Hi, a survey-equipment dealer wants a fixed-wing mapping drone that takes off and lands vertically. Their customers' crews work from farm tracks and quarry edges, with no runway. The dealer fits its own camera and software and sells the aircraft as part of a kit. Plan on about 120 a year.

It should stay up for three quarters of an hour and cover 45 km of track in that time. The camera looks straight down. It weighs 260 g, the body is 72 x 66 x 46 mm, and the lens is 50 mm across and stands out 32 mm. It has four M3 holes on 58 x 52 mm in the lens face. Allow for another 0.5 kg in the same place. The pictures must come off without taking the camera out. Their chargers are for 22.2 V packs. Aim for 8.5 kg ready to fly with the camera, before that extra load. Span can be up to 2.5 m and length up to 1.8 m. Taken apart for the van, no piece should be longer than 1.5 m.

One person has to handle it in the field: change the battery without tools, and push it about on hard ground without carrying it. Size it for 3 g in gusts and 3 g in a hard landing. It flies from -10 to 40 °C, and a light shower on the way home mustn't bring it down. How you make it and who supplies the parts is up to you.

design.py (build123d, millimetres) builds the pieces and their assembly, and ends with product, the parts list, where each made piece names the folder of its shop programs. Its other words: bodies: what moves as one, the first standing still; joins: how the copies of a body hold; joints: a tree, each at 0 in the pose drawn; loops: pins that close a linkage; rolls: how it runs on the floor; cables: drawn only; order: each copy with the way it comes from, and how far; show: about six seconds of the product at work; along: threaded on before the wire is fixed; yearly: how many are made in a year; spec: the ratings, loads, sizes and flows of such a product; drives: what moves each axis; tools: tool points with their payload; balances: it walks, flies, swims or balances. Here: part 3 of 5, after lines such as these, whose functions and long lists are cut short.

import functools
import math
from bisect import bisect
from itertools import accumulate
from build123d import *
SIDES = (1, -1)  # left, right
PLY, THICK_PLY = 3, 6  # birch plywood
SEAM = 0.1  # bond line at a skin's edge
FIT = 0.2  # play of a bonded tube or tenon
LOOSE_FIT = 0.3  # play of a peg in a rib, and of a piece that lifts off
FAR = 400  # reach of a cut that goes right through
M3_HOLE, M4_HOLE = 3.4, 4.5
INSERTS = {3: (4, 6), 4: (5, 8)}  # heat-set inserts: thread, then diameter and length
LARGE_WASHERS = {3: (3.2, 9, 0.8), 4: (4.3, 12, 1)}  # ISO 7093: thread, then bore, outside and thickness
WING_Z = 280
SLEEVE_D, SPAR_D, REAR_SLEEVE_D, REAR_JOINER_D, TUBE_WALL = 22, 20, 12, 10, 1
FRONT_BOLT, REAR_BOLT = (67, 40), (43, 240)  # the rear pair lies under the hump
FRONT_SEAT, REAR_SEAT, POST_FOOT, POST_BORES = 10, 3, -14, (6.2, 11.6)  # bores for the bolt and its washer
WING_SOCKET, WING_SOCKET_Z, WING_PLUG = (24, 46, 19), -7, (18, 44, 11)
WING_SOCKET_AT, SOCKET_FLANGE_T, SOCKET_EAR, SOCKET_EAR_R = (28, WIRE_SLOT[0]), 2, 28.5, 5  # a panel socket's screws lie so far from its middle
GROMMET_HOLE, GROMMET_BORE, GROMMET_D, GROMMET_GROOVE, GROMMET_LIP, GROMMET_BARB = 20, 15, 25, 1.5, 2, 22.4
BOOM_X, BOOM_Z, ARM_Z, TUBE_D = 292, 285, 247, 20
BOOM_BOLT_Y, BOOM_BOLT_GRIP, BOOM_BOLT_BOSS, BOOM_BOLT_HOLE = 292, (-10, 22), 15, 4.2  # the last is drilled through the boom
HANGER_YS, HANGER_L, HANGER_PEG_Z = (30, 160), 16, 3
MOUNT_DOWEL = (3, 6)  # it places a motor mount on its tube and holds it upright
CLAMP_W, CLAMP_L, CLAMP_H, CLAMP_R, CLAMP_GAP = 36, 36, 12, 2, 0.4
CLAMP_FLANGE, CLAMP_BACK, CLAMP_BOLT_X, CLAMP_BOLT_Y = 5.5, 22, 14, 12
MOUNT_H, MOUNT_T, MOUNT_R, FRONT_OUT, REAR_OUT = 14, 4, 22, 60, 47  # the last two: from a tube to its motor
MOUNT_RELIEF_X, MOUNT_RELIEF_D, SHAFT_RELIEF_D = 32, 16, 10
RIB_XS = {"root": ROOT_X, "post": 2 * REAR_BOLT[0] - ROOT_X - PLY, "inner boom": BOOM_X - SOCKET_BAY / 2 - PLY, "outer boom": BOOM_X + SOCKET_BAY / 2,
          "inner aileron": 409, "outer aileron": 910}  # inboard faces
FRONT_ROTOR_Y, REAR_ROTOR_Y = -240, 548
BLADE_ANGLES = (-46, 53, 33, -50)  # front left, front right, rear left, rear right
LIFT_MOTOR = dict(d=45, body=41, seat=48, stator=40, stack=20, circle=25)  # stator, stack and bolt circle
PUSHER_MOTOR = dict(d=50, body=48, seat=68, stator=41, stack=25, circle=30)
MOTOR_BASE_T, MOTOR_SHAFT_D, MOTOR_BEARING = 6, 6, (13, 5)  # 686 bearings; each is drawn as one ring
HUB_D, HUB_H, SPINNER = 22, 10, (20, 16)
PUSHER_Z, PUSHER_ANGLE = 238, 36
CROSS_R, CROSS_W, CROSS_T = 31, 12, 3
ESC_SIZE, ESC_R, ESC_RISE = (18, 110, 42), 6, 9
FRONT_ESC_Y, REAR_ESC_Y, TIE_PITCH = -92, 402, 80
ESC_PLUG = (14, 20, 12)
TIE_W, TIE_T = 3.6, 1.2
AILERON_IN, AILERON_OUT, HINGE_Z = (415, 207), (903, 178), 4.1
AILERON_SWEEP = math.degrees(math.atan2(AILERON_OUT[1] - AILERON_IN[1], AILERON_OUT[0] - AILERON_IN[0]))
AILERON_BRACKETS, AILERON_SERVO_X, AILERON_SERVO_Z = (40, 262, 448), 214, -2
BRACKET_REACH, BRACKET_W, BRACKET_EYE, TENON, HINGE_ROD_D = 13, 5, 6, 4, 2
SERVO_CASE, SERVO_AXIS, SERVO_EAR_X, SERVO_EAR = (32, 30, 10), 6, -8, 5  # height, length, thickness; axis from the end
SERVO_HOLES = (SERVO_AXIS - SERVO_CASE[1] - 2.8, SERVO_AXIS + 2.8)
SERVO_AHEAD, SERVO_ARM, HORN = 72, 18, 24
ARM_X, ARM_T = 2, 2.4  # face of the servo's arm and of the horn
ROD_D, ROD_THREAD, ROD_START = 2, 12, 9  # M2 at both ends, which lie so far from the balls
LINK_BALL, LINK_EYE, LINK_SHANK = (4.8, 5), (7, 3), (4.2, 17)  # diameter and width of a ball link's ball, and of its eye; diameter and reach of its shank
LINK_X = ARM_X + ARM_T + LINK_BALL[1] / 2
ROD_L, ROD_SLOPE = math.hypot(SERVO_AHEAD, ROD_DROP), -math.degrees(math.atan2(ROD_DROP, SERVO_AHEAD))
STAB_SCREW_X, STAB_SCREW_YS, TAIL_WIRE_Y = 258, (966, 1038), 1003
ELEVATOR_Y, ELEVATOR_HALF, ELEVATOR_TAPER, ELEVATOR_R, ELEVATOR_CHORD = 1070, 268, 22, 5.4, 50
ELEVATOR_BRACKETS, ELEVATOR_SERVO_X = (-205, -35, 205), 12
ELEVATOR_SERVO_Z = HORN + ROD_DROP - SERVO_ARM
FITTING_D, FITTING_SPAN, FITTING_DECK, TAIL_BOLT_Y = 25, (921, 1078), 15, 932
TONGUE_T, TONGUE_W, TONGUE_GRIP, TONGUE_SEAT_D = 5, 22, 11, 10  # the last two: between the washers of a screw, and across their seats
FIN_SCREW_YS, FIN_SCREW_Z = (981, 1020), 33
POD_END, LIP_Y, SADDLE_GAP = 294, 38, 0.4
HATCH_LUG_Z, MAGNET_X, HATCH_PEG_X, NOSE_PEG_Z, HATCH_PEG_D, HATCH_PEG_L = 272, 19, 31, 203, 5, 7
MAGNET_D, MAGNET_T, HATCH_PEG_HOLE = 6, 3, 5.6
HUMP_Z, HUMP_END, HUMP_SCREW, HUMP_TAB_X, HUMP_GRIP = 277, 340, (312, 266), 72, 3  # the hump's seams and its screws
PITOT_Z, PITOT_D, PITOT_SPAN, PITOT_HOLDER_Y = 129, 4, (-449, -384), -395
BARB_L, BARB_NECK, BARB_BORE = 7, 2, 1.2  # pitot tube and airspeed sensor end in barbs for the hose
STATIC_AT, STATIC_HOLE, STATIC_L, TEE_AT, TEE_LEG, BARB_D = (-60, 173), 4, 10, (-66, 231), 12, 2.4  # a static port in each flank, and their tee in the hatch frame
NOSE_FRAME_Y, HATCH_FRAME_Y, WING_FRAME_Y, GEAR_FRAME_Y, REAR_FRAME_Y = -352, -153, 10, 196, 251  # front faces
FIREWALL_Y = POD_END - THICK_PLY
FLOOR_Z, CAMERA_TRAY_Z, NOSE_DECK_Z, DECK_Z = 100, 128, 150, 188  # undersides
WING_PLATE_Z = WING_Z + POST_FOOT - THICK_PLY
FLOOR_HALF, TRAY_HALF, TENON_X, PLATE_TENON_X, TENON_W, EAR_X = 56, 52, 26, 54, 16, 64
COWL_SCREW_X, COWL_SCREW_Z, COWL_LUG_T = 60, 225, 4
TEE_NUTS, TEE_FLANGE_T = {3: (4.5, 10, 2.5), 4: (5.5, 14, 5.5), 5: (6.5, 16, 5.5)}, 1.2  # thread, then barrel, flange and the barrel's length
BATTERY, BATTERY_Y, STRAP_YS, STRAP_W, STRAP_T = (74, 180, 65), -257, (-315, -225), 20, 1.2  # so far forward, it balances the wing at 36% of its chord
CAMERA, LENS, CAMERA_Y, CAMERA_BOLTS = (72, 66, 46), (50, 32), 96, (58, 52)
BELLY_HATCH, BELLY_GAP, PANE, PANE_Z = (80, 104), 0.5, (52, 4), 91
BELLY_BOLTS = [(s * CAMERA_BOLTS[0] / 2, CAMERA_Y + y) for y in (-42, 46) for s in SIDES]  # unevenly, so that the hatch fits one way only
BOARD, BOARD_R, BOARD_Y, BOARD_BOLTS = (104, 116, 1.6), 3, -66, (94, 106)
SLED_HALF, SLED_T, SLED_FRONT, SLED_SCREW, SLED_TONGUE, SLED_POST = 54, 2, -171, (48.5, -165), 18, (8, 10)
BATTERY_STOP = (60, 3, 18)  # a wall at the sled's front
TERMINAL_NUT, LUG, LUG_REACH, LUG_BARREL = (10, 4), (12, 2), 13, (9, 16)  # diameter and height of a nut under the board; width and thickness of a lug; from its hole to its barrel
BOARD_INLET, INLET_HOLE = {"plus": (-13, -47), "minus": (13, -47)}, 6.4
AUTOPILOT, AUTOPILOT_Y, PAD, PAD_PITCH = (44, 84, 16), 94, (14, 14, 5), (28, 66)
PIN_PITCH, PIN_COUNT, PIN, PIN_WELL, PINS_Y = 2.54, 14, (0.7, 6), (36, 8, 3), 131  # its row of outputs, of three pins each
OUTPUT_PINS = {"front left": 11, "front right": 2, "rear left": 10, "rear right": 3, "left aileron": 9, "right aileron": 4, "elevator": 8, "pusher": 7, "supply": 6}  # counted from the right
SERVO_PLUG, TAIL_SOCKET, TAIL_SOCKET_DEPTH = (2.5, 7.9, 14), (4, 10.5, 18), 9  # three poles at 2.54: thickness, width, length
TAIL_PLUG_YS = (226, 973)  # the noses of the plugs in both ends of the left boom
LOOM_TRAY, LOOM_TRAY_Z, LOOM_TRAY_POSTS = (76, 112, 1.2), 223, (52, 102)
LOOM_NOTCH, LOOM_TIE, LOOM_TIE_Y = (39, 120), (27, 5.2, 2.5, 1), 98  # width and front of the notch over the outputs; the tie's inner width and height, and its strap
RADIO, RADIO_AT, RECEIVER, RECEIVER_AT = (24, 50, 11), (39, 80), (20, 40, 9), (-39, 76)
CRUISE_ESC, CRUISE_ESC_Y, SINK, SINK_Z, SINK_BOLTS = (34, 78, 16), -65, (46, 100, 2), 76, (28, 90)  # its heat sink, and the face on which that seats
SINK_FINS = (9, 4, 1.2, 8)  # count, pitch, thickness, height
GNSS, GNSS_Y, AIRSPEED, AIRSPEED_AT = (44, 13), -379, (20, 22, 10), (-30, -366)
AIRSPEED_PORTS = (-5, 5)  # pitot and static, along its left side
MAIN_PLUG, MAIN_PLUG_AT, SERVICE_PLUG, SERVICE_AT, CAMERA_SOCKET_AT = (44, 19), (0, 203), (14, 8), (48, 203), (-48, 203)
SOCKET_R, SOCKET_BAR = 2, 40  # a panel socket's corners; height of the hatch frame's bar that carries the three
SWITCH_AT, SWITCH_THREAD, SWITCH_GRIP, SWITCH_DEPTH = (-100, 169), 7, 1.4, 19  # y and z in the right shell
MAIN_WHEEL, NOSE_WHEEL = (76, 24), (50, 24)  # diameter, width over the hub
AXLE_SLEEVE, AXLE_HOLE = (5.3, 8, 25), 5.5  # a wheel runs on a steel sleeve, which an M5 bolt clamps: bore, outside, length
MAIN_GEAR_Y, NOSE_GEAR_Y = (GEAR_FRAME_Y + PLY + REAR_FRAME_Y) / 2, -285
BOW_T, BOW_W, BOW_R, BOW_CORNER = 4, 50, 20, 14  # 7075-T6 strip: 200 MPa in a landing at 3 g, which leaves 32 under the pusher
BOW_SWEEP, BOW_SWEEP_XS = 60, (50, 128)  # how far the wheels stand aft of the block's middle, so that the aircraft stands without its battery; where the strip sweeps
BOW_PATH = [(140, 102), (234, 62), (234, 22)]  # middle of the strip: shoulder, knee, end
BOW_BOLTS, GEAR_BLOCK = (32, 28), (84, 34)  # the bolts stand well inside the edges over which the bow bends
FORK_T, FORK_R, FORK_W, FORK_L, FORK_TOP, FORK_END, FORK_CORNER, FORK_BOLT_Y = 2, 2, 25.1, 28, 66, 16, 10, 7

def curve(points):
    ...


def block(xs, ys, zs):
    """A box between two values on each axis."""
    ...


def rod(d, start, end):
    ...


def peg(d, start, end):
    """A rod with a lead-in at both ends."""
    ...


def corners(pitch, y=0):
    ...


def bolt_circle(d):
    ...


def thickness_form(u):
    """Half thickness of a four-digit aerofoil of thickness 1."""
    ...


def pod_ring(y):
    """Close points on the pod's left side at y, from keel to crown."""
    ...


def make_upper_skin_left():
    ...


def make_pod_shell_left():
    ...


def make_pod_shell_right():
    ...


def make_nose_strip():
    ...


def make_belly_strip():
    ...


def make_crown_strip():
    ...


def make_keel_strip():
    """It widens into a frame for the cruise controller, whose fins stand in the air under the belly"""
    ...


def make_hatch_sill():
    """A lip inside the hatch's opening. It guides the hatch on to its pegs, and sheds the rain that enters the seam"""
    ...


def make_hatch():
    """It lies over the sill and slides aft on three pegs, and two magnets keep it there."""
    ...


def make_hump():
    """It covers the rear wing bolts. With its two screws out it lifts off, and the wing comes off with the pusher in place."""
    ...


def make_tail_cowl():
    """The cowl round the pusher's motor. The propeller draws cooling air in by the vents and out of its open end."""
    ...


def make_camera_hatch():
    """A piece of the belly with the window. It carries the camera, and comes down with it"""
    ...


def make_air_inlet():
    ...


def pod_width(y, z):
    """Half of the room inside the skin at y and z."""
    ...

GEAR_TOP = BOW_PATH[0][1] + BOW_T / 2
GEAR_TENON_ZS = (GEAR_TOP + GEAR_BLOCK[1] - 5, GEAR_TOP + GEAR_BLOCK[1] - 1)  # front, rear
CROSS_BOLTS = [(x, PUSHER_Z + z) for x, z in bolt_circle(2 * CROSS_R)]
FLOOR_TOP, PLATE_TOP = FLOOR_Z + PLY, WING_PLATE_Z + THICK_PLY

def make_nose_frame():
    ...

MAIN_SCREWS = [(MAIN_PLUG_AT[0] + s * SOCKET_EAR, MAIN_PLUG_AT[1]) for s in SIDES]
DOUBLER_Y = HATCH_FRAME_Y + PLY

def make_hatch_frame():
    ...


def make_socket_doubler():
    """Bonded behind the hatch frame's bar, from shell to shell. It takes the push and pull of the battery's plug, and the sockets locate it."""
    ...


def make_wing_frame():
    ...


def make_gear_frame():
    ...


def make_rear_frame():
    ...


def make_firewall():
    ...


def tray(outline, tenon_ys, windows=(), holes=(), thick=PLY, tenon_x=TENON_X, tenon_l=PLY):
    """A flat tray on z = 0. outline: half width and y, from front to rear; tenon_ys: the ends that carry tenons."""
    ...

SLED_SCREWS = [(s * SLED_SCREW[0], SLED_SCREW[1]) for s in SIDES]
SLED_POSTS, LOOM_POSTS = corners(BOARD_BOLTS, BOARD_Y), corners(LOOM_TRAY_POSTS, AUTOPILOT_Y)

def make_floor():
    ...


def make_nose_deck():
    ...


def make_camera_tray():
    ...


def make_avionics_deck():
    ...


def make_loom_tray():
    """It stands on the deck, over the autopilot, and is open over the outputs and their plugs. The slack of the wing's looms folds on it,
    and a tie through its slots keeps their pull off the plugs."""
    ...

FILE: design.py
def make_wing_plate():
    outline = [(min(pod_width(y, PLATE_TOP), FRONT_BOLT[0] + 14) - 0.5, y) for y in (WING_FRAME_Y - 8, 60, 168, 215, FIREWALL_Y)]
    mortises = [(s * (EAR_X + 20), y + PLY / 2, 40, PLY + FIT, 0) for y in (WING_FRAME_Y, GEAR_FRAME_Y, REAR_FRAME_Y) for s in SIDES]
    windows = [(0, 105, 108, 168, 12), (0, 216, 108, 20, 9), (0, FIREWALL_Y - 13, 76, 27, 0)]
    holes = [(s * x, y, TEE_NUTS[5][0] + FIT) for x, y in (FRONT_BOLT, REAR_BOLT) for s in SIDES]
    return tray(outline, (FIREWALL_Y,), mortises + windows, holes, THICK_PLY, PLATE_TENON_X, THICK_PLY)


def make_camera_window():
    with BuildPart() as pane:
        Cylinder(PANE[0] / 2, PANE[1], align=(Align.CENTER, Align.CENTER, Align.MIN))
    return pane.part


def make_pitot_holder():
    with BuildPart() as holder:
        add(block((-5, 5), (-10, PITOT_SPAN[1] - BARB_L - PITOT_HOLDER_Y), (PITOT_Z - 5, NOSE_DECK_Z)))
        add(block((-4, 4), (-4, 4), (NOSE_DECK_Z, NOSE_DECK_Z + PLY)))
        add(rod(PITOT_D + FIT, (0, -10, PITOT_Z), (0, 10, PITOT_Z)), mode=Mode.SUBTRACT)
    return holder.part


def make_cross_mount():
    with BuildPart() as cross:
        with BuildSketch():
            Circle(PUSHER_MOTOR["circle"] / 2 + 6)
            for turn in (45, 135):
                SlotCenterToCenter(2 * CROSS_R, CROSS_W, rotation=turn)
            Circle(SHAFT_RELIEF_D / 2 + 1, mode=Mode.SUBTRACT)
            with PolarLocations(CROSS_R, 4, 45):
                Circle(M4_HOLE / 2, mode=Mode.SUBTRACT)
            with PolarLocations(PUSHER_MOTOR["circle"] / 2, 4, 45):
                Circle(M3_HOLE / 2, mode=Mode.SUBTRACT)
        extrude(amount=CROSS_T)
    return cross.part


def make_power_sled():
    """It carries the power board, and stops the battery. Its tongue goes into the wing frame. With two screws out, it slides forward under the hatch:
    after 55 the main leads' screws lie open, and further on the plugs."""
    bay, (d, deep), (wide, thick, high) = BATTERY_Y + BATTERY[1] / 2 + 0.5, INSERTS[3], BATTERY_STOP
    rear = WING_FRAME_Y - 1
    side = [(SLED_HALF - 11, bay), (SLED_HALF - 11, SLED_FRONT), (SLED_HALF, SLED_FRONT), (SLED_HALF, BOARD_Y + BOARD[1] / 2), (SLED_TONGUE / 2, rear), (SLED_TONGUE / 2 - 1, WING_FRAME_Y + PLY)]
    with BuildPart() as sled:
        with BuildSketch():
            Polygon(*side, *((-x, y) for x, y in side[::-1]), align=None)
            with Locations((0, BOARD_Y)):
                RectangleRounded(BOARD[0] - 22, BOARD[1] - 12, 10, mode=Mode.SUBTRACT)
            with Locations(*SLED_SCREWS):
                Circle(M3_HOLE / 2 + FIT, mode=Mode.SUBTRACT)
        extrude(amount=SLED_T)
        add(block((-wide / 2, wide / 2), (bay, bay + thick), (0, high)))
        for x in (-wide / 2, wide / 2 - thick):
            with BuildSketch(Plane.YZ.offset(x)):
                Polygon((bay + thick, 0), (bay + 2 * high, 0), (bay + thick, high), align=None)
            extrude(amount=thick)
        with Locations(*SLED_POSTS):
            Cylinder(SLED_POST[0] / 2, SLED_POST[1], align=(Align.CENTER, Align.CENTER, Align.MIN))
        with Locations(*[(x, y, SLED_POST[1]) for x, y in SLED_POSTS]):
            Hole(d / 2, deep + 2)
    return sled.part


def make_power_board():
    with BuildPart() as board:
        with BuildSketch():
            RectangleRounded(*BOARD[:2], BOARD_R)
            with Locations(*corners(BOARD_BOLTS)):
                Circle(1.6, mode=Mode.SUBTRACT)
            with Locations(*BOARD_INLET.values()):
                Circle(INLET_HOLE / 2, mode=Mode.SUBTRACT)
        extrude(amount=BOARD[2])
    return board.part


# ---------------------------------------------------------------- Landing gear

def bent_strip(path, thick, radius, wide, corner, plan=None):
    """A strip along a path in x and z (its middle), with rounded corners at both ends. plan: an outline, seen from above, to which it is cut."""
    with BuildPart() as strip:
        with BuildLine(Plane.XZ) as line:
            FilletPolyline(*path, radius=radius + thick / 2)
        with BuildSketch(Plane.XY.offset(path[0][1])):
            with Locations((path[0][0], 0)):
                Rectangle(thick, wide)
        sweep(path=line.wire())
        if plan:
            extrude(plan, FAR, both=True, mode=Mode.INTERSECT)
        fillet(strip.edges().filter_by(Axis.X).group_by(Axis.Z)[0], corner)
    return strip.part


def make_gear_bow():
    """It sweeps aft in its level part only, so that every edge is cut square to the sheet"""
    inner, outer = BOW_SWEEP_XS
    edge = lambda y: [(-FAR, y + BOW_SWEEP), (-outer, y + BOW_SWEEP), (-inner, y), (inner, y), (outer, y + BOW_SWEEP), (FAR, y + BOW_SWEEP)]
    with BuildSketch() as plan:
        Polygon(*edge(-BOW_W / 2), *edge(BOW_W / 2)[::-1], align=None)
        fillet([v for v in plan.vertices() if abs(v.X) < outer + 1], BOW_R)
    with BuildPart() as bow:
        add(bent_strip([*((-x, z) for x, z in BOW_PATH[::-1]), *BOW_PATH], BOW_T, BOW_R, 2 * (BOW_W + BOW_SWEEP), BOW_CORNER, plan.sketch))
        add(rod(AXLE_HOLE, (-FAR, BOW_SWEEP, MAIN_WHEEL[0] / 2), (FAR, BOW_SWEEP, MAIN_WHEEL[0] / 2)), mode=Mode.SUBTRACT)
        with Locations(*[(x, y, GEAR_TOP) for x, y in corners(BOW_BOLTS)]):
            Hole(M4_HOLE / 2, BOW_T)
    return bow.part


FORK_PATH = [((FORK_W + FORK_T) / 2, FORK_TOP - FORK_T / 2), ((FORK_W + FORK_T) / 2, FORK_END)]


def make_nose_fork():
    z = NOSE_WHEEL[0] / 2
    with BuildPart() as fork:
        add(bent_strip([*((-x, v) for x, v in FORK_PATH[::-1]), *FORK_PATH], FORK_T, FORK_R, FORK_L, FORK_CORNER))
        add(rod(AXLE_HOLE, (-FAR, 0, z), (FAR, 0, z)), mode=Mode.SUBTRACT)
        with Locations(*[(0, s * FORK_BOLT_Y, FORK_TOP) for s in SIDES]):
            Hole(M4_HOLE / 2, FORK_T)
    return fork.part


def make_gear_block():
    """A box between two frames, which stands out of the belly and carries the bow."""
    (wide, high), long, (d, deep) = GEAR_BLOCK, REAR_FRAME_Y - GEAR_FRAME_Y - PLY, INSERTS[4]
    with BuildPart() as piece:
        add(block((-wide / 2, wide / 2), (-long / 2, long / 2), (GEAR_TOP, GEAR_TOP + high + 4)))
        add(block((2 - wide / 2, wide / 2 - 2), (2 - long / 2, long / 2 - 2), (GEAR_TOP + 2.5, FAR)), mode=Mode.SUBTRACT)
        add([block((s * BOW_BOLTS[0] / 2 - 6, s * BOW_BOLTS[0] / 2 + 6), (-long / 2, long / 2), (GEAR_TOP, GEAR_TOP + deep + 6)) for s in SIDES])
        add([rod(d, (x, y, GEAR_TOP), (x, y, GEAR_TOP + deep + 6)) for x, y in corners(BOW_BOLTS)], mode=Mode.SUBTRACT)
        for s, z in zip((-1, 1), GEAR_TENON_ZS):
            add(block((-TENON_W / 2, TENON_W / 2), (s * long / 2, s * (long / 2 + PLY)), (z - THICK_PLY / 2, z + THICK_PLY / 2)))
    return piece.part


def make_nose_gear_block():
    half, (d, deep) = FORK_W / 2 + FORK_T, INSERTS[4]
    with BuildPart() as piece:
        add(block((-half, half), (-FORK_L / 2, FORK_L / 2), (FORK_TOP, FLOOR_Z)))
        add(block((-TENON_W / 2, TENON_W / 2), (-THICK_PLY / 2, THICK_PLY / 2), (FLOOR_Z, FLOOR_Z + PLY)))
        add(block((3 - half, half - 3), (-FAR, FAR), (FORK_TOP + deep + 4, FLOOR_Z - 3)), mode=Mode.SUBTRACT)
        add([rod(d, (0, s * FORK_BOLT_Y, FORK_TOP), (0, s * FORK_BOLT_Y, FORK_TOP + deep + 4)) for s in SIDES], mode=Mode.SUBTRACT)
    return piece.part


# ---------------------------------------------------------------- Motor mounts and clamps, about the tube's axis (y)

CLAMP_BOLTS = corners((2 * CLAMP_BOLT_X, 2 * CLAMP_BOLT_Y))
LIFT_BOLTS = bolt_circle(LIFT_MOTOR["circle"])


def mount_outline(out):
    with BuildSketch() as outline:
        with BuildLine():
            side = [(out, MOUNT_R), (out - 8, MOUNT_R), (CLAMP_W / 2 + 4, CLAMP_L / 2), (-CLAMP_W / 2, CLAMP_L / 2)]
            Polyline(*side, *((x, -y) for x, y in side[::-1]))
            ThreePointArc((out, -MOUNT_R), (out + MOUNT_R, 0), (out, MOUNT_R))
        make_face()
        fillet([v for v in outline.vertices() if v.X < 0], CLAMP_R)
        fillet([v for v in outline.vertices() if 0 < v.X < out - 1], 20)
    return outline.sketch


def motor_mount(out, lightened):
    """A saddle with a side bracket."""
    with BuildPart() as mount:
        extrude(Plane.XY.offset(CLAMP_GAP) * mount_outline(out), MOUNT_H - CLAMP_GAP, dir=(0, 0, 1))
        add(block((CLAMP_W / 2, FAR), (-FAR, FAR), (0, MOUNT_H - MOUNT_T)), mode=Mode.SUBTRACT)
        add(rod(TUBE_D, (0, -FAR, 0), (0, FAR, 0)), mode=Mode.SUBTRACT)
        with Locations(*[(x, y, MOUNT_H) for x, y in CLAMP_BOLTS]):
            Hole(1.5)  # M3
        with Locations((0, 0, MOUNT_H)):
            Hole(MOUNT_DOWEL[0] / 2)  # H7
        with Locations(*[(out + x, y, MOUNT_H) for x, y in LIFT_BOLTS]):
            Hole(M3_HOLE / 2)
        with Locations((out, 0, MOUNT_H)):
            Hole(MOUNT_RELIEF_D / 2)
        if lightened:
            with Locations((MOUNT_RELIEF_X, 0, MOUNT_H)):
                Hole(MOUNT_RELIEF_D / 2)
    return mount.part


def make_front_motor_mount():
    return motor_mount(FRONT_OUT, lightened=True)


def make_rear_motor_mount():
    """Turned over, it hangs under a boom."""
    return motor_mount(REAR_OUT, lightened=False)

def clamp_cap(long, bolts):
    with BuildPart() as cap:
        add(block((-CLAMP_W / 2, CLAMP_W / 2), (-long / 2, long / 2), (-CLAMP_FLANGE, -CLAMP_GAP)))
        fillet(cap.edges().filter_by(Axis.Z), CLAMP_R)
        add(block((-CLAMP_BACK / 2, CLAMP_BACK / 2), (-long / 2, long / 2), (-CLAMP_H, -CLAMP_FLANGE)))
        add(rod(TUBE_D, (0, -FAR, 0), (0, FAR, 0)), mode=Mode.SUBTRACT)
        with Locations(*bolts):
            Hole(M3_HOLE / 2)
    return cap.part


def make_mount_cap():
    return clamp_cap(CLAMP_L, CLAMP_BOLTS)


HANGER_BOLTS = [(s * CLAMP_BOLT_X, 0) for s in SIDES]


def make_hanger_cap():
    return clamp_cap(HANGER_L, HANGER_BOLTS)


# ---------------------------------------------------------------- Bought pieces

BASE = (Align.CENTER, Align.CENTER, Align.MIN)
HEADS = {"ISO4762": {2: (3.8, 2, 1.5), 3: (5.5, 3, 2.5), 4: (7, 4, 3), 5: (8.5, 5, 4)}, "ISO7380": {3: (5.7, 1.65, 2), 4: (7.6, 2.2, 2.5)}, "TAPPING": {2.2: (4.2, 1.8, 1.5)}}  # across, high, key
NUTS = {"ISO4032 M3": (3, 5.5, 2.4, 0), "ISO10511 M2": (2, 4, 1.6, 0.6), "ISO10511 M4": (4, 7, 3.2, 1.8), "ISO7040 M5": (5, 8, 4.7, 1.5),
        "panel": (SWITCH_THREAD, 10, 2, 0)}  # thread, across flats, hexagon, collar
M5_WASHER = (5.3, 10, 1)


def make_screw(kind, d, length):
    across, high, key = HEADS[kind][d]
    with BuildPart() as screw:
        Cylinder(across / 2, high, align=BASE)
        fillet(screw.edges().sort_by(Axis.Z)[-1], high * (0.1 if kind == "ISO4762" else 0.75))
        Cylinder(d / 2, length, align=(Align.CENTER, Align.CENTER, Align.MAX))
        chamfer(screw.edges().sort_by(Axis.Z)[0], 0.12 * d)
        with BuildSketch(Plane.XY.offset(high)):
            RegularPolygon(key / 2, 6, major_radius=False)
        extrude(amount=-0.55 * high, mode=Mode.SUBTRACT)
    return screw.part


def make_nut(name):
    d, flats, high, collar = NUTS[name]
    with BuildPart() as nut:
        with BuildSketch():
            RegularPolygon(flats / 2, 6, major_radius=False)
        extrude(amount=high)
        Cylinder(0.47 * flats, high + collar, align=BASE)
        Hole(d / 2)
    return nut.part


def make_ring(bore, outside, high):
    with BuildPart() as ring:
        Cylinder(outside / 2, high, align=BASE)
        Hole(bore / 2)
    return ring.part


def make_insert(d):
    with BuildPart() as insert:
        Cylinder(INSERTS[d][0] / 2, INSERTS[d][1], align=(Align.CENTER, Align.CENTER, Align.MAX))
        Hole(d / 2)
    return insert.part


def make_tee_nut(d):
    """The flange seats on z = 0, the barrel points up."""
    barrel, flange, length = TEE_NUTS[d]
    with BuildPart() as nut:
        Cylinder(flange / 2, TEE_FLANGE_T, align=(Align.CENTER, Align.CENTER, Align.MAX))
        Cylinder(barrel / 2, length, align=BASE)
        Hole(d / 2)
    return nut.part


def make_spinner_nut():
    d, high = SPINNER
    with BuildPart() as nut:
        Cylinder(d / 2, high, align=BASE)
        fillet(nut.edges().sort_by(Axis.Z)[-1], d / 2 - 0.5)
        Cylinder(MOTOR_SHAFT_D / 2, 9.5, align=BASE, mode=Mode.SUBTRACT)
        add(rod(2.5, (-d, 0, 11.5), (d, 0, 11.5)), mode=Mode.SUBTRACT)  # for a tommy bar
    return nut.part


def make_wheel_hub(d, wide):
    with BuildPart() as hub:
        Cylinder(d / 4, wide - 6)
        with Locations(*[(0, 0, s * (wide / 2 - 3)) for s in SIDES]):
            Cylinder(d / 4 - 2, wide - 10, mode=Mode.SUBTRACT)
        Cylinder(AXLE_SLEEVE[1] / 2 + 2.5, wide)
        Hole(AXLE_SLEEVE[1] / 2 + 0.05)
    return hub.part


def make_tyre(d, wide):
    with BuildPart() as tyre:
        Cylinder(d / 2, wide - 3)
        fillet(tyre.edges().filter_by(GeomType.CIRCLE), min(wide / 2 - 3, d / 4 - 3))
        Hole(d / 4)
    return tyre.part


def make_tube(d, span, pins=(), dowels=()):
    """Roll-wrapped carbon tube along y, bought cut to length, chamfered and drilled. pins: its cross bolts; dowels: y, diameter, and above (1) or below (-1)."""
    with BuildPart() as tube:
        add(peg(d, (0, span[0], 0), (0, span[1], 0)))
        add(rod(d - 2 * TUBE_WALL, (0, span[0], 0), (0, span[1], 0)), mode=Mode.SUBTRACT)
        for y in pins:
            add(rod(BOOM_BOLT_HOLE, (0, y, -d), (0, y, d)), mode=Mode.SUBTRACT)
        for y, across, up in dowels:
            add(rod(across + 0.1, (0, y, 0), (0, y, up * d)), mode=Mode.SUBTRACT)
    return tube.part


def make_hinge_rod(start, end):
    with BuildPart() as pin:
        add(peg(HINGE_ROD_D, (start, 0, 0), (end, 0, 0)))
    return pin.part


def make_pin(d, length):
    with BuildPart() as pin:
        Cylinder(d / 2, length, align=BASE)
    return pin.part


def make_box(size, corner=2):
    with BuildPart() as box:
        Box(*size, align=BASE)
        fillet(box.edges().filter_by(Axis.Z), corner)
    return box.part


def make_motor_base(d, body, circle, **_):
    with BuildPart() as base:
        Cylinder(d / 2 - 0.5, MOTOR_BASE_T, align=BASE)
        chamfer(base.edges().sort_by(Axis.Z)[0], 1.5)
        with PolarLocations(d / 2 - 7, 4):
            Cylinder(3.5, 20, mode=Mode.SUBTRACT)
        Cylinder(8.5, body - 4, align=BASE)  # the tube that carries bearings and stator
        with Locations(*bolt_circle(circle)):
            Cylinder(1.5, 2 * MOTOR_BASE_T, mode=Mode.SUBTRACT)
        Hole(MOTOR_BEARING[0] / 2 - 1)
        with Locations((0, 0, 1), (0, 0, body - 4)):
            Cylinder(MOTOR_BEARING[0] / 2, 2 * MOTOR_BEARING[1], mode=Mode.SUBTRACT)
    return base.part


def make_motor_windings(body, stator, stack, **_):
    with BuildPart() as windings:
        with Locations((0, 0, (MOTOR_BASE_T + body - 3) / 2)):
            Cylinder(stator / 2, stack)
            Cylinder(stator / 2 - 1.5, stack + 7)
            Hole(8.5)
            with PolarLocations(stator / 2 - 3, 12):
                Box(9, 1.6, body, mode=Mode.SUBTRACT)
    return windings.part


def make_motor_bell(d, body, seat, stator, **_):
    with BuildPart() as bell:
        with BuildSketch(Plane.XZ):
            Polygon((0, 0.5), (MOTOR_SHAFT_D / 2 - 0.01, 0.5), (MOTOR_SHAFT_D / 2 - 0.01, body - 3.8), (4, body - 3.8), (4, body - 2), (stator / 2 + 0.3, body - 2),
                    (stator / 2 + 0.3, MOTOR_BASE_T + 0.6), (d / 2, MOTOR_BASE_T + 0.6), (d / 2, body - 1.5), (d / 2 - 2, body + 0.5), (10, body + 2), (9, seat),
                    (MOTOR_SHAFT_D / 2, seat), (MOTOR_SHAFT_D / 2, seat + HUB_H + 7.5), (0, seat + HUB_H + 7.5), align=None)
        revolve(axis=Axis.Z)
        with Locations((0, 0, body)):
            with PolarLocations(stator / 2 - 4, 6):
                Cylinder(3.6, 6, mode=Mode.SUBTRACT)  # air windows
    return bell.part


def make_propeller(rows, pitch, hand):
    """Two blades along x. hand 1 lifts toward +z as it turns anticlockwise."""
    wires = []
    for r, chord, lead in rows:
        angle = min(math.atan(pitch / (2 * math.pi * r)), math.radians(24 if r > HUB_D / 2 else 10))
        thick = 5.5 if r < HUB_D / 2 else max(0.16 * chord * (1 - r / rows[-1][0]) ** 1.5 * 30 / chord, 1.2)
        along, up = Vector(0, -hand * math.cos(angle), -math.sin(angle)), Vector(0, -hand * math.sin(angle), math.cos(angle))
        nose = Vector(r, 0, HUB_H / 2 + (2 if r > HUB_D / 2 else 0)) - along * lead
        faces = [curve([nose + along * chord * u + up * (side * thick * thickness_form(u) + side * 0.2 * u + 0.16 * chord * u * (1 - u)) for u in ((k / 8) ** 2 for k in range(9))]) for side in SIDES]
        wires.append(Wire([faces[0], Edge.make_line(faces[0] @ 1, faces[1] @ 1), faces[1]]))
    blade = Solid.make_loft(wires, ruled=True)
    with BuildPart() as propeller:
        Cylinder(HUB_D / 2, HUB_H, align=BASE)
        with PolarLocations(0, 2):
            add(blade)
        Hole(MOTOR_SHAFT_D / 2 + 0.03)
    return propeller.part


ESC_X = (TUBE_D + ESC_SIZE[0]) / 2


def make_lift_controller():
    """Shrink-wrapped, about the axis of the tube that it lies against."""
    with BuildPart() as pack:
        with BuildSketch(Plane.XZ):
            with Locations((ESC_X, ESC_RISE)):
                RectangleRounded(ESC_SIZE[0], ESC_SIZE[2], ESC_R)
        extrude(amount=ESC_SIZE[1] / 2, both=True)
        fillet(pack.edges().filter_by(Plane.XZ), 2)
    return pack.part


def make_cable_tie():
    """Drawn round a tube and its controller."""
    spots = [(ESC_X + x, ESC_RISE + z) for x, z in corners((ESC_SIZE[0] - 2 * ESC_R, ESC_SIZE[2] - 2 * ESC_R))]
    rounds = [((0, 0), TUBE_D / 2), *((spots[k], ESC_R) for k in (1, 0, 2, 3))]

    def loop(grow):
        ways = []
        for (a, r), (b, s) in zip(rounds, rounds[1:] + rounds[:1]):
            ways.append(math.atan2(b[1] - a[1], b[0] - a[0]) - math.acos((r - s) / math.dist(a, b)))
        on = lambda k, t: Vector(rounds[k % 5][0]) + Vector(math.cos(t), math.sin(t)) * (rounds[k % 5][1] + grow)
        edges = []
        for k, (before, after) in enumerate(zip(ways[-1:] + ways[:-1], ways)):
            edges += [Edge.make_three_point_arc(on(k, before), on(k, before + (after - before) % math.tau / 2), on(k, after)), Edge.make_line(on(k, after), on(k + 1, after))]
        return Face(Wire(edges))

    with BuildPart() as tie:
        with BuildSketch(Plane.XZ):
            add(loop(TIE_T))
            add(loop(0), mode=Mode.SUBTRACT)
        extrude(amount=TIE_W / 2, both=True)
        with Locations((ESC_X, 0, ESC_RISE - ESC_SIZE[2] / 2 - 2.3)):
            Box(6.4, 6.2, 3.6)
    return tie.part


def make_servo_case():
    """The output points to +x from the face x = 0."""
    high, length, thick = SERVO_CASE
    with BuildPart() as case:
        add(block((-high, 0), (SERVO_AXIS - length, SERVO_AXIS), (-thick / 2, thick / 2)))
        add(block((SERVO_EAR_X, SERVO_EAR_X + 1.6), (SERVO_AXIS - length - SERVO_EAR, SERVO_AXIS + SERVO_EAR), (-thick / 2, thick / 2)))
        add([rod(2.4, (SERVO_EAR_X, y, 0), (0, y, 0)) for y in SERVO_HOLES], mode=Mode.SUBTRACT)
        add(rod(9, (0, 0, 0), (1, 0, 0)))
        add(rod(5.1, (-5, 0, 0), (1, 0, 0)), mode=Mode.SUBTRACT)
    return case.part


def make_servo_arm():
    with BuildPart() as arm:
        with BuildSketch(Plane.YZ.offset(ARM_X)):
            Circle(4)
            Polygon((3.5, 0), (2.6, SERVO_ARM), (-2.6, SERVO_ARM), (-3.5, 0), align=None)
            with Locations((0, SERVO_ARM)):
                Circle(2.6)
                Circle(ROD_D / 2 + 0.04, mode=Mode.SUBTRACT)
        extrude(amount=ARM_T)
        add(rod(5, (-5, 0, 0), (ARM_X + ARM_T + 1, 0, 0)))
    return arm.part


def make_link_ball():
    """About its middle, with its bore along x."""
    d, wide = LINK_BALL
    with BuildPart() as ball:
        Sphere(d / 2, rotation=(0, 90, 0))
        add(rod(3.4, (-wide / 2, 0, 0), (wide / 2, 0, 0)))
        add(rod(ROD_D + 0.05, (-wide, 0, 0), (wide, 0, 0)), mode=Mode.SUBTRACT)
    return ball.part


def make_link_housing():
    """About its ball; the shank points to +y."""
    (d, wide), (shank, reach) = LINK_EYE, LINK_SHANK
    with BuildPart() as housing:
        add([rod(d, (-wide / 2, 0, 0), (wide / 2, 0, 0)), rod(shank, (0, d / 2 - 0.5, 0), (0, reach, 0))])
        Sphere(LINK_BALL[0] / 2 + 0.02, rotation=(0, 90, 0), mode=Mode.SUBTRACT)
        add(rod(ROD_D, (0, reach - ROD_THREAD, 0), (0, reach, 0)), mode=Mode.SUBTRACT)
    return housing.part


def make_cruise_controller():
    """About the upper face of its heat sink."""
    count, pitch, thick, high = SINK_FINS
    with BuildPart() as unit:
        add(Pos(0, 0, -SINK[2]) * make_box(SINK))
        with Locations(*corners(SINK_BOLTS)):
            Hole(M3_HOLE / 2 + FIT)
        add(make_box(CRUISE_ESC, 4))
        with Locations((0, 0, -SINK[2])):
            with GridLocations(pitch, 0, count, 1):
                Box(thick, CRUISE_ESC[1], high, align=(Align.CENTER, Align.CENTER, Align.MAX))
    return unit.part


def make_static_port():
    """Its flange lies on the skin, at z = 0."""
    with BuildPart() as port:
        Cone(STATIC_HOLE, STATIC_HOLE - 1, 0.5, align=BASE)
        add([rod(STATIC_HOLE - 0.1, (0, 0, 0), (0, 0, -3)), rod(BARB_D, (0, 0, 0), (0, 0, -STATIC_L))])
        Hole(0.5)
    return port.part


def make_hose_tee():
    """Its stem points to -y."""
    legs = [((-TEE_LEG, 0, 0), (TEE_LEG, 0, 0)), ((0, 0, 0), (0, -TEE_LEG, 0))]
    with BuildPart() as tee:
        add(block((-2, 2), (-2, 2), (-2, 2)))
        add([rod(BARB_D, *leg) for leg in legs])
        add([rod(d, *leg) for d, leg in zip((1.4, 1.2), legs)], mode=Mode.SUBTRACT)
    return tee.part


def make_barb():
    """On z = 0. The hose, of 1.5 bore, is pushed over it up to its foot."""
    with BuildPart() as barb:
        with BuildSketch(Plane.XZ):
            Polygon((BARB_BORE / 2, 0), (BARB_NECK / 2, 0), (BARB_NECK / 2, BARB_L - 3), (BARB_D / 2, BARB_L - 3), (BARB_BORE / 2 + 0.2, BARB_L), (BARB_BORE / 2, BARB_L), align=None)
        revolve(axis=Axis.Z)
    return barb.part


def make_pitot_tube():
    """From its mouth, along z."""
    foot = PITOT_SPAN[1] - PITOT_SPAN[0] - BARB_L
    with BuildPart() as tube:
        add(make_ring(BARB_BORE, PITOT_D - 0.04, foot))
        add(Pos(0, 0, foot) * make_barb())
    return tube.part


def make_airspeed_sensor():
    with BuildPart() as sensor:
        add(make_box(AIRSPEED))
        with Locations(*[Plane((AIRSPEED[0] / 2, y, AIRSPEED[2] / 2), z_dir=(1, 0, 0)) for y in AIRSPEED_PORTS]):
            add(make_barb())
    return sensor.part


def make_band(wide, high, strap, thick):
    """A strap or tie, drawn round a bundle that runs along y."""
    with BuildPart() as band:
        with BuildSketch(Plane.XZ):
            RectangleRounded(wide + 2 * thick, high + 2 * thick, thick)
            Rectangle(wide, high, mode=Mode.SUBTRACT)
        extrude(amount=strap / 2, both=True)
    return band.part


def make_loom_tie():
    wide, high, strap, thick = LOOM_TIE
    with BuildPart() as tie:
        add(make_band(*LOOM_TIE))
        with Locations((0, 0, high / 2 + thick)):
            Box(5, 4.7, 2.6, align=BASE)  # its head
    return tie.part


def make_camera():
    with BuildPart() as camera:
        add(make_box(CAMERA, 4))
        Cylinder(LENS[0] / 2, LENS[1], align=(Align.CENTER, Align.CENTER, Align.MAX))
        with Locations((0, 0, -LENS[1])):
            Cone(LENS[0] / 2 - 3, 10, 3, align=BASE, mode=Mode.SUBTRACT)
        with Locations(*corners(CAMERA_BOLTS)):
            Cylinder(1.5, 7, align=BASE, mode=Mode.SUBTRACT)
    return camera.part


def make_autopilot():
    with BuildPart() as unit:
        add(make_box(AUTOPILOT, 5))
        with Locations((0, -8, AUTOPILOT[2])):
            Box(30, 30, 8, align=BASE)  # the damped inertial block
        with Locations((0, PINS_Y - AUTOPILOT_Y, AUTOPILOT[2] - PIN_WELL[2])):
            Box(*PIN_WELL, align=BASE, mode=Mode.SUBTRACT)
            with GridLocations(PIN_PITCH, PIN_PITCH, PIN_COUNT, 3):
                Cylinder(PIN[0] / 2, PIN[1], align=BASE)
    return unit.part


def make_servo_plug():
    """Its nose lies on z = 0, and its lead leaves the top."""
    with BuildPart() as plug:
        Box(*SERVO_PLUG, align=BASE)
        with GridLocations(PIN_PITCH, PIN_PITCH, 1, 3):
            Cylinder(PIN[0] / 2, PIN[1] + 1, align=BASE, mode=Mode.SUBTRACT)
    return plug.part


def make_tail_socket():
    """About the nose of its plug."""
    with BuildPart() as socket:
        with Locations((0, 0, TAIL_SOCKET_DEPTH - TAIL_SOCKET[2])):
            Box(*TAIL_SOCKET, align=BASE)
        Box(*SERVO_PLUG, align=BASE, mode=Mode.SUBTRACT)
    return socket.part


def make_radio():
    with BuildPart() as unit:
        add(make_box(RADIO))
        add(rod(7, (0, RADIO[1] / 2, 6), (0, RADIO[1] / 2 + 52, 6)))  # aerial
    return unit.part


def make_gnss():
    with BuildPart() as unit:
        Cylinder(GNSS[0] / 2, GNSS[1], align=BASE)
        fillet(unit.edges().sort_by(Axis.Z)[-1], 4)
    return unit.part


def make_panel_socket(wide, high, screwed=False):
    """Its flange lies on the frame's front face, at y = 0."""
    with BuildPart() as socket:
        with BuildSketch(Plane.XZ.offset(8)):
            RectangleRounded(wide, high, SOCKET_R)
        extrude(amount=-22)
        with BuildSketch(Plane.XZ):
            RectangleRounded(2 * ((SOCKET_EAR if screwed else wide / 2) + SOCKET_EAR_R), high + 4, SOCKET_R)
            if screwed:
                with GridLocations(2 * SOCKET_EAR, 0, 2, 1):
                    Circle(M3_HOLE / 2, mode=Mode.SUBTRACT)
        extrude(amount=SOCKET_FLANGE_T)
        add(block((1.5 - wide / 2, wide / 2 - 1.5), (-8, 2), (1.5 - high / 2, high / 2 - 1.5)), mode=Mode.SUBTRACT)
    return socket.part


def make_main_plug():
    wide, high = MAIN_PLUG
    with BuildPart() as plug:
        add(block((-wide / 2, wide / 2), (-24, -8), (-high / 2, high / 2)))
        add(block((1.5 - wide / 2, wide / 2 - 1.5), (-8, 2), (1.5 - high / 2, high / 2 - 1.5)))
    return plug.part


def make_arming_switch():
    with BuildPart() as switch:
        add([rod(SWITCH_THREAD, (0, 0, -SWITCH_GRIP), (0, 0, 3.5)), rod(4, (0, 0, 3.5), (0, 0, 8)), rod(9.5, (0, 0, -14), (0, 0, -SWITCH_GRIP))])
        add(block((-3, 3), (-3, 3), (-SWITCH_DEPTH, -14)))  # terminals
    return switch.part


def make_cable_lug():
    """About its hole; the barrel stands at +x."""
    with BuildPart() as lug:
        with BuildSketch():
            SlotCenterPoint((LUG_REACH / 2, 0), (LUG_REACH, 0), LUG[0])
            Circle(M5_WASHER[0] / 2, mode=Mode.SUBTRACT)
        extrude(amount=LUG[1])
        with Locations((LUG_REACH, 0, 0)):
            Cylinder(LUG_BARREL[0] / 2, LUG_BARREL[1], align=BASE)
        with Locations((LUG_REACH, 0, LUG_BARREL[1])):
            Hole(2.8, LUG_BARREL[1] - 2 * LUG[1])
    return lug.part


def make_terminal_nut():
    """Its shoulder lies on the board's underside, at z = 0."""
    with BuildPart() as nut:
        Cylinder(TERMINAL_NUT[0] / 2, TERMINAL_NUT[1], align=(Align.CENTER, Align.CENTER, Align.MAX))
        Cylinder(INLET_HOLE / 2 - 0.05, BOARD[2] - FIT, align=BASE)
        Hole(2.5)
    return nut.part


def make_wing_socket():
    """The plug enters it from below, at z = 0, where its flange lies."""
    with BuildPart() as socket:
        add(make_box(WING_SOCKET))
        add(make_box((WING_SOCKET[0], 2 * (SOCKET_EAR + SOCKET_EAR_R), SOCKET_FLANGE_T), SOCKET_EAR_R))
        with GridLocations(0, 2 * SOCKET_EAR, 1, 2):
            Hole(M3_HOLE / 2)
        Box(WING_PLUG[0] - 3, WING_PLUG[1] - 3, 8, align=BASE, mode=Mode.SUBTRACT)
    return socket.part


def make_wing_plug():
    with BuildPart() as plug:
        add(Pos(0, 0, -WING_PLUG[2]) * make_box(WING_PLUG))
        Box(WING_PLUG[0] - 3, WING_PLUG[1] - 3, 8, align=BASE)
    return plug.part


def make_grommet():
    """About the middle of its groove. Its inner lip is a cone, which is pushed through the hole."""
    with BuildPart() as grommet:
        with Locations((0, 0, -(GROMMET_GROOVE + GROMMET_LIP) / 2)):
            Cylinder(GROMMET_D / 2, GROMMET_LIP)
        fillet(grommet.edges().filter_by(GeomType.CIRCLE), 0.4 * GROMMET_LIP)
        with Locations((0, 0, GROMMET_GROOVE / 2)):
            Cone(GROMMET_BARB / 2, GROMMET_HOLE / 2 - 0.5, GROMMET_LIP + 1, align=BASE)
        Cylinder(GROMMET_HOLE / 2, GROMMET_GROOVE)
        Hole(GROMMET_BORE / 2)
    return grommet.part


# ---------------------------------------------------------------- Places

def facing(point, way):
    """A place whose z points the given way."""
    return Location(Plane(point, z_dir=way))


HERE, UP, DOWN, FORE, AFT, LEFT, RIGHT = Location(), (0, 0, 1), (0, 0, -1), (0, -1, 0), (0, 1, 0), (1, 0, 0), (-1, 0, 0)
WING, TAIL, FLIP = Pos(0, 0, WING_Z), Pos(0, 0, BOOM_Z), Rot(0, 180, 0)
TURNED = {1: HERE, -1: FLIP}  # the right copy of a piece that is alike above and below
ACROSS = Rot(0, 0, -90)  # lays a tube along +x
HINGES = {s: WING * Pos(s * AILERON_IN[0], AILERON_IN[1], HINGE_Z) * Rot(0, 0, s * AILERON_SWEEP) for s in SIDES}
ELEVATOR_HINGE = TAIL * Pos(0, ELEVATOR_Y, 0)
# Each linkage: the servo's place, the way its output points, and the way its arm stands
LINKAGES = [*((HINGES[s] * Pos(s * AILERON_SERVO_X, -SERVO_AHEAD, AILERON_SERVO_Z), s, -1) for s in SIDES),
            (ELEVATOR_HINGE * Pos(ELEVATOR_SERVO_X, -SERVO_AHEAD, ELEVATOR_SERVO_Z), 1, 1)]
RODS = [at * Pos(0, 0, up * SERVO_ARM) * Rot(ROD_SLOPE, 0, 0) * TURNED[s] for at, s, up in LINKAGES]
# The ends of each pushrod: at the servo's arm, then at the horn
LINKS = [at * Pos(LINK_X, y, 0) * Rot(turn, 0, 0) for at in RODS for y, turn in ((0, 0), (ROD_L, 180))]
# The four lift stations: front left, front right, rear left, rear right
STATIONS = [(s, y, z, up) for y, z, up in ((FRONT_ROTOR_Y, ARM_Z, 1), (REAR_ROTOR_Y, BOOM_Z, -1)) for s in SIDES]
MOUNTS = [Location(Plane((s * BOOM_X, y, z), x_dir=(s, 0, 0), z_dir=(0, 0, up))) for s, y, z, up in STATIONS]
MOTORS = [Pos(s * (BOOM_X + (FRONT_OUT if up > 0 else REAR_OUT)), y, z + (MOUNT_H if up > 0 else MOUNT_T - MOUNT_H)) for s, y, z, up in STATIONS]
LIFT_HANDS = (-1, 1, 1, -1)
LIFT_SEATS = [at * Pos(0, 0, LIFT_MOTOR["seat"]) * Rot(0, 0, turn) for at, turn in zip(MOTORS, BLADE_ANGLES)]
ESCS = [Location(Plane((s * BOOM_X, FRONT_ESC_Y if up > 0 else REAR_ESC_Y, z), x_dir=(s * up, 0, 0), z_dir=(0, 0, up))) for s, y, z, up in STATIONS]
ESC_PLUGS = [Vector(s * (BOOM_X + up * ESC_X), at.position.Y + up * (ESC_SIZE[1] + ESC_PLUG[1]) / 2, z + (ESC_RISE + 10 if up > 0 else 0)) for (s, y, z, up), at in zip(STATIONS, ESCS)]
CROSS = Pos(0, POD_END, PUSHER_Z) * Rot(-90, 0, 0)
PUSHER = CROSS * Pos(0, 0, CROSS_T)
PUSHER_SEAT = PUSHER * Pos(0, 0, PUSHER_MOTOR["seat"]) * Rot(0, 0, PUSHER_ANGLE)
SEATS = [*LIFT_SEATS, PUSHER_SEAT]
HANGERS = [Pos(s * BOOM_X, y, ARM_Z) for s in SIDES for y in HANGER_YS]
BOW_OUT = BOW_PATH[-1][0] + BOW_T / 2
AXLES = [*(facing((s * BOW_OUT, MAIN_GEAR_Y + BOW_SWEEP, MAIN_WHEEL[0] / 2), (s, 0, 0)) for s in SIDES), facing((-FORK_W / 2, NOSE_GEAR_Y, NOSE_WHEEL[0] / 2), (1, 0, 0))]
# Along each axle: where its sleeve starts, where its two washers stand, and the face on which its nut bears
AXLE_STACKS = [*[(M5_WASHER[2], 0, M5_WASHER[2] + AXLE_SLEEVE[2], -BOW_T)] * 2, (0, -FORK_T - M5_WASHER[2], FORK_W + FORK_T, -FORK_T - M5_WASHER[2])]
SLEEVES = [at * Pos(0, 0, stack[0]) for at, stack in zip(AXLES, AXLE_STACKS)]
WHEELS = [at * Pos(0, 0, AXLE_SLEEVE[2] / 2) for at in SLEEVES]
GEAR_BOLTS = [*((x, y, GEAR_TOP, BOW_T) for x, y in corners(BOW_BOLTS, MAIN_GEAR_Y)), *((0, NOSE_GEAR_Y + s * FORK_BOLT_Y, FORK_TOP, FORK_T) for s in SIDES)]
WING_BOLTS = [(s * x, y, WING_Z + seat) for (x, y), seat in ((FRONT_BOLT, FRONT_SEAT), (REAR_BOLT, REAR_SEAT)) for s in SIDES]
FIREWALL_BOLTS = [*((x, z, CROSS_T) for x, z in CROSS_BOLTS), *((s * COWL_SCREW_X, COWL_SCREW_Z, LOOSE_FIT + COWL_LUG_T) for s in SIDES)]
TAIL_SCREWS = [*(facing((s * STAB_SCREW_X, y, BOOM_Z + TONGUE_GRIP / 2), UP) for s in SIDES for y in STAB_SCREW_YS),
               *(facing((s * BOOM_X + TONGUE_GRIP / 2, y, BOOM_Z + FIN_SCREW_Z), (1, 0, 0)) for s in SIDES for y in FIN_SCREW_YS)]
BOARD_Z, DECK_TOP = FLOOR_TOP + SLED_POST[1], DECK_Z + PLY
SWITCH = facing((-pod_ring(SWITCH_AT[0])[100][0] - SEAM / 2, *SWITCH_AT), RIGHT)
STATIC_PORTS = [facing((s * (pod_ring(STATIC_AT[0])[100][0] + SEAM / 2), *STATIC_AT), (s, 0, 0)) for s in SIDES]
TEE = Vector(TEE_AT[0], HATCH_FRAME_Y + PLY + 2, TEE_AT[1])
TERMINALS = [Pos(x, BOARD_Y + y, BOARD_Z) * Rot(0, 0, 180 * (x < 0)) for x, y in BOARD_INLET.values()]
TAIL_PLUG_Z = BOOM_Z + TAIL_SOCKET[0] / 2 - math.sqrt((TUBE_D / 2 - TUBE_WALL) ** 2 - (TAIL_SOCKET[1] / 2) ** 2)  # they lie in the boom's bore
TAIL_PLUGS = [Location(Plane((BOOM_X, y, TAIL_PLUG_Z), x_dir=UP, z_dir=AFT)) for y in TAIL_PLUG_YS]
PILOT_TOP = DECK_TOP + PAD[2] + AUTOPILOT[2]
OUTPUTS = {name: Vector((pin - (PIN_COUNT - 1) / 2) * PIN_PITCH, PINS_Y, PILOT_TOP - PIN_WELL[2]) for name, pin in OUTPUT_PINS.items()}
# The faces on which the booms' bolts bear: under each socket, then over and under each tail fitting
BOOM_SEATS = [*(facing((s * BOOM_X, BOOM_BOLT_Y, WING_Z + BOOM_BOLT_GRIP[0]), DOWN) for s in SIDES),
              *(facing((s * BOOM_X, TAIL_BOLT_Y, BOOM_Z + up * FITTING_DECK), (0, 0, up)) for up in SIDES for s in SIDES)]
TAIL_NUTS = [at * Pos(0, 0, -TONGUE_GRIP) * FLIP for at in TAIL_SCREWS]
ON_WASHER = {d: Pos(0, 0, thick) for d, (_, _, thick) in LARGE_WASHERS.items()}
WING_SOCKETS = [WING * Pos(s * WING_SOCKET_AT[0], WING_SOCKET_AT[1], WING_SOCKET_Z) for s in SIDES]
SOCKET_SCREWS = [at * facing((0, s * SOCKET_EAR, 0), DOWN) for at in WING_SOCKETS for s in SIDES]


def ribs(name, piece):
    return [WING * Pos(x, 0, 0) * piece for x in (RIB_XS[name], -RIB_XS[name] - PLY)]


def spars(at, piece):
    return [WING * Pos(0, *at) * Rot(0, 0, -90 * s) * piece for s in SIDES]


def copies(piece, places):
    return [place * piece for place in places]


if __name__ == "__main__":
    lift_bearings = [Pos(0, 0, z) for z in (1, LIFT_MOTOR["body"] - 4 - MOTOR_BEARING[1])]
    pusher_bearings = [Pos(0, 0, z) for z in (1, PUSHER_MOTOR["body"] - 4 - MOTOR_BEARING[1])]
    bearing = make_ring(MOTOR_SHAFT_D, *MOTOR_BEARING)
    esc_plug = make_box(ESC_PLUG)
    assembly = Compound(children=[
        HERE * make_pod_shell_left(),  # Pod shell left-1
        HERE * make_pod_shell_right(),  # Pod shell right-1
        HERE * make_hatch(),  # Hatch-1
        HERE * make_tail_cowl(),  # Tail cowl-1
        HERE * make_hump(),  # Hump-1
        *copies(make_insert(3), [facing((s * HUMP_TAB_X, *HUMP_SCREW), (s, 0, 0)) for s in SIDES]),  # Hump insert
        *copies(make_screw("ISO7380", 3, 8), [facing((s * (HUMP_TAB_X + HUMP_GRIP), *HUMP_SCREW), (s, 0, 0)) for s in SIDES]),  # Hump screw, thread lock
        HERE * make_nose_strip(),  # Nose strip-1
        HERE * make_keel_strip(),  # Keel strip-1
        HERE * make_belly_strip(),  # Belly strip-1
        HERE * make_crown_strip(),  # Crown strip-1
        HERE * make_hatch_sill(),  # Hatch sill-1
        HERE * make_air_inlet(),  # Air inlet-1
        Pos(0, NOSE_FRAME_Y, 0) * make_nose_frame(),  # Nose frame-1
        Pos(0, HATCH_FRAME_Y, 0) * make_hatch_frame(),  # Hatch frame-1
        Pos(0, DOUBLER_Y, 0) * make_socket_doubler(),  # Socket doubler-1
        Pos(0, WING_FRAME_Y, 0) * make_wing_frame(),  # Wing frame-1
        Pos(0, GEAR_FRAME_Y, 0) * make_gear_frame(),  # Gear frame-1
        Pos(0, REAR_FRAME_Y, 0) * make_rear_frame(),  # Rear frame-1
        Pos(0, FIREWALL_Y, 0) * make_firewall(),  # Firewall-1
        Pos(0, 0, FLOOR_Z) * make_floor(),  # Floor-1
        Pos(0, 0, NOSE_DECK_Z) * make_nose_deck(),  # Nose deck-1
        Pos(0, 0, CAMERA_TRAY_Z) * make_camera_tray(),  # Camera tray-1
        Pos(0, 0, DECK_Z) * make_avionics_deck(),  # Avionics deck-1
        Pos(0, 0, WING_PLATE_Z) * make_wing_plate(),  # Wing plate-1
        Pos(0, PITOT_HOLDER_Y, 0) * make_pitot_holder(),  # Pitot holder-1
        facing((0, PITOT_SPAN[0], PITOT_Z), AFT) * make_pitot_tube(),  # Pitot tube-1
        *copies(make_static_port(), STATIC_PORTS),  # Static port
        Pos(TEE) * make_hose_tee(),  # Hose tee-1
        *copies(make_pin(MAGNET_D, MAGNET_T), [facing((s * MAGNET_X, y, HATCH_LUG_Z), AFT) for y in (HATCH_FRAME_Y, HATCH_FRAME_Y - SEAM - MAGNET_T) for s in SIDES]),  # Hatch magnet
        *copies(make_tee_nut(5), [Pos(x, y, WING_PLATE_Z) for x, y, z in WING_BOLTS]),  # Wing tee nut
        *copies(make_tee_nut(4), [facing((x, FIREWALL_Y, z), AFT) for x, z, grip in FIREWALL_BOLTS]),  # Firewall tee nut
        *copies(make_screw("ISO7380", 4, 12), [facing((x, POD_END + grip, z), AFT) for x, z, grip in FIREWALL_BOLTS]),  # Firewall screw, thread lock

        *copies(make_tee_nut(3), [*(facing((x, y, CAMERA_TRAY_Z + PLY), DOWN) for x, y in BELLY_BOLTS), *(Pos(x, y, FLOOR_Z) for x, y in SLED_SCREWS), *(Pos(x, y, DECK_Z) for x, y in LOOM_POSTS)]),  # Tray tee nut

        Pos(0, BATTERY_Y, FLOOR_TOP) * make_box(BATTERY, 4),  # Battery-1
        *copies(make_band(BATTERY[0], BATTERY[2] + PLY, STRAP_W, STRAP_T), [Pos(0, y, FLOOR_Z + (BATTERY[2] + PLY) / 2) for y in STRAP_YS]),  # Battery strap
        Pos(MAIN_PLUG_AT[0], HATCH_FRAME_Y, MAIN_PLUG_AT[1]) * make_panel_socket(*MAIN_PLUG, screwed=True),  # Main socket-1
        *copies(make_tee_nut(3), [facing((x, DOUBLER_Y + THICK_PLY, z), FORE) for x, z in MAIN_SCREWS]),  # Doubler tee nut
        *copies(make_screw("ISO7380", 3, 16), [facing((x, HATCH_FRAME_Y - SOCKET_FLANGE_T, z), FORE) for x, z in MAIN_SCREWS]),  # Main socket screw, thread lock
        Pos(MAIN_PLUG_AT[0], HATCH_FRAME_Y, MAIN_PLUG_AT[1]) * make_main_plug(),  # Battery plug-1
        Pos(SERVICE_AT[0], HATCH_FRAME_Y, SERVICE_AT[1]) * make_panel_socket(*SERVICE_PLUG),  # Service socket-1
        Pos(CAMERA_SOCKET_AT[0], HATCH_FRAME_Y, CAMERA_SOCKET_AT[1]) * make_panel_socket(*SERVICE_PLUG),  # Camera socket-1
        SWITCH * make_arming_switch(),  # Arming switch-1
        SWITCH * make_nut("panel"),  # Switch nut-1
        Pos(0, BOARD_Y, BOARD_Z) * make_power_board(),  # Power board-1
        *copies(make_terminal_nut(), TERMINALS),  # Terminal nut
        *copies(make_cable_lug(), [at * Pos(0, 0, BOARD[2]) for at in TERMINALS]),  # Cable lug
        *copies(make_screw("ISO4762", 5, 8), [at * Pos(0, 0, BOARD[2] + LUG[1]) for at in TERMINALS]),  # Terminal screw, thread lock
        Pos(0, 0, FLOOR_TOP) * make_power_sled(),  # Power sled-1
        *copies(make_insert(3), [Pos(x, y, BOARD_Z) for x, y in SLED_POSTS]),  # Sled insert
        *copies(make_screw("ISO7380", 3, 8), [Pos(x, y, BOARD_Z + BOARD[2]) for x, y in SLED_POSTS]),  # Board screw, thread lock
        *copies(make_screw("ISO7380", 3, 8), [Pos(x, y, FLOOR_TOP + SLED_T) for x, y in SLED_SCREWS]),  # Sled screw, thread lock
        HERE * make_camera_hatch(),  # Camera hatch-1
        Pos(0, CAMERA_Y, PANE_Z) * make_camera_window(),  # Camera window-1
        *copies(make_screw("ISO7380", 3, 8), [facing((x, y, z), DOWN) for z, spots in ((CAMERA_TRAY_Z, corners(CAMERA_BOLTS, CAMERA_Y)), (CAMERA_TRAY_Z - PLY, BELLY_BOLTS)) for x, y in spots]),  # Camera screw, thread lock
        Pos(0, CAMERA_Y, CAMERA_TRAY_Z + PLY) * make_camera(),  # Camera-1
        *copies(make_box(PAD), [Pos(x, y, DECK_TOP) for x, y in corners(PAD_PITCH, AUTOPILOT_Y)]),  # Gel pad
        Pos(0, AUTOPILOT_Y, DECK_TOP + PAD[2]) * make_autopilot(),  # Autopilot-1
        Pos(*RADIO_AT, DECK_TOP) * make_radio(),  # Telemetry radio-1
        Pos(*RECEIVER_AT, DECK_TOP) * make_box(RECEIVER),  # Control receiver-1
        Pos(0, 0, DECK_TOP) * make_loom_tray(),  # Loom tray-1
        *copies(make_servo_plug(), [Pos(at) for at in OUTPUTS.values()]),  # Output plug
        Pos(0, LOOM_TIE_Y, LOOM_TRAY_Z + LOOM_TIE[1] / 2) * make_loom_tie(),  # Loom tie-1
        *copies(make_screw("ISO7380", 3, 8), [Pos(x, y, DECK_TOP + PLY) for x, y in LOOM_POSTS]),  # Tray screw, thread lock
        Pos(0, CRUISE_ESC_Y, SINK_Z) * make_cruise_controller(),  # Cruise controller-1
        *copies(make_insert(3), [facing((x, y, SINK_Z), DOWN) for x, y in corners(SINK_BOLTS, CRUISE_ESC_Y)]),  # Keel insert
        *copies(make_screw("ISO7380", 3, 8), [facing((x, y, SINK_Z - SINK[2]), DOWN) for x, y in corners(SINK_BOLTS, CRUISE_ESC_Y)]),  # Controller screw, thread lock
        Pos(0, GNSS_Y, NOSE_DECK_Z + PLY) * make_gnss(),  # Satellite receiver-1
        Pos(*AIRSPEED_AT, NOSE_DECK_Z - AIRSPEED[2]) * make_airspeed_sensor(),  # Airspeed sensor-1

        Pos(0, MAIN_GEAR_Y, 0) * make_gear_block(),  # Gear block-1
        Pos(0, NOSE_GEAR_Y, 0) * make_nose_gear_block(),  # Nose gear block-1
        Pos(0, MAIN_GEAR_Y, 0) * make_gear_bow(),  # Gear bow-1
        Pos(0, NOSE_GEAR_Y, 0) * make_nose_fork(),  # Nose fork-1
        *copies(make_insert(4), [facing((x, y, z), DOWN) for x, y, z, grip in GEAR_BOLTS]),  # Gear insert
        *copies(make_screw("ISO7380", 4, 12), [facing((x, y, z - grip), DOWN) for x, y, z, grip in GEAR_BOLTS]),  # Gear screw, thread lock
        *copies(make_screw("ISO4762", 5, 40), [at * Pos(0, 0, stack[2] + M5_WASHER[2]) for at, stack in zip(AXLES, AXLE_STACKS)]),  # Axle
        *copies(make_ring(*AXLE_SLEEVE), SLEEVES),  # Axle sleeve
        *copies(make_ring(*M5_WASHER), [at * Pos(0, 0, z) for at, stack in zip(AXLES, AXLE_STACKS) for z in stack[1:3]]),  # Axle washer
        *copies(make_nut("ISO7040 M5"), [at * Pos(0, 0, stack[3]) * FLIP for at, stack in zip(AXLES, AXLE_STACKS)]),  # Axle nut
        *copies(make_wheel_hub(*MAIN_WHEEL), WHEELS[:2]),  # Main wheel hub
        *copies(make_tyre(*MAIN_WHEEL), WHEELS[:2]),  # Main tyre
        WHEELS[2] * make_wheel_hub(*NOSE_WHEEL),  # Nose wheel hub-1
        WHEELS[2] * make_tyre(*NOSE_WHEEL),  # Nose tyre-1

        WING * make_upper_skin_left(),  # Upper wing skin left-1
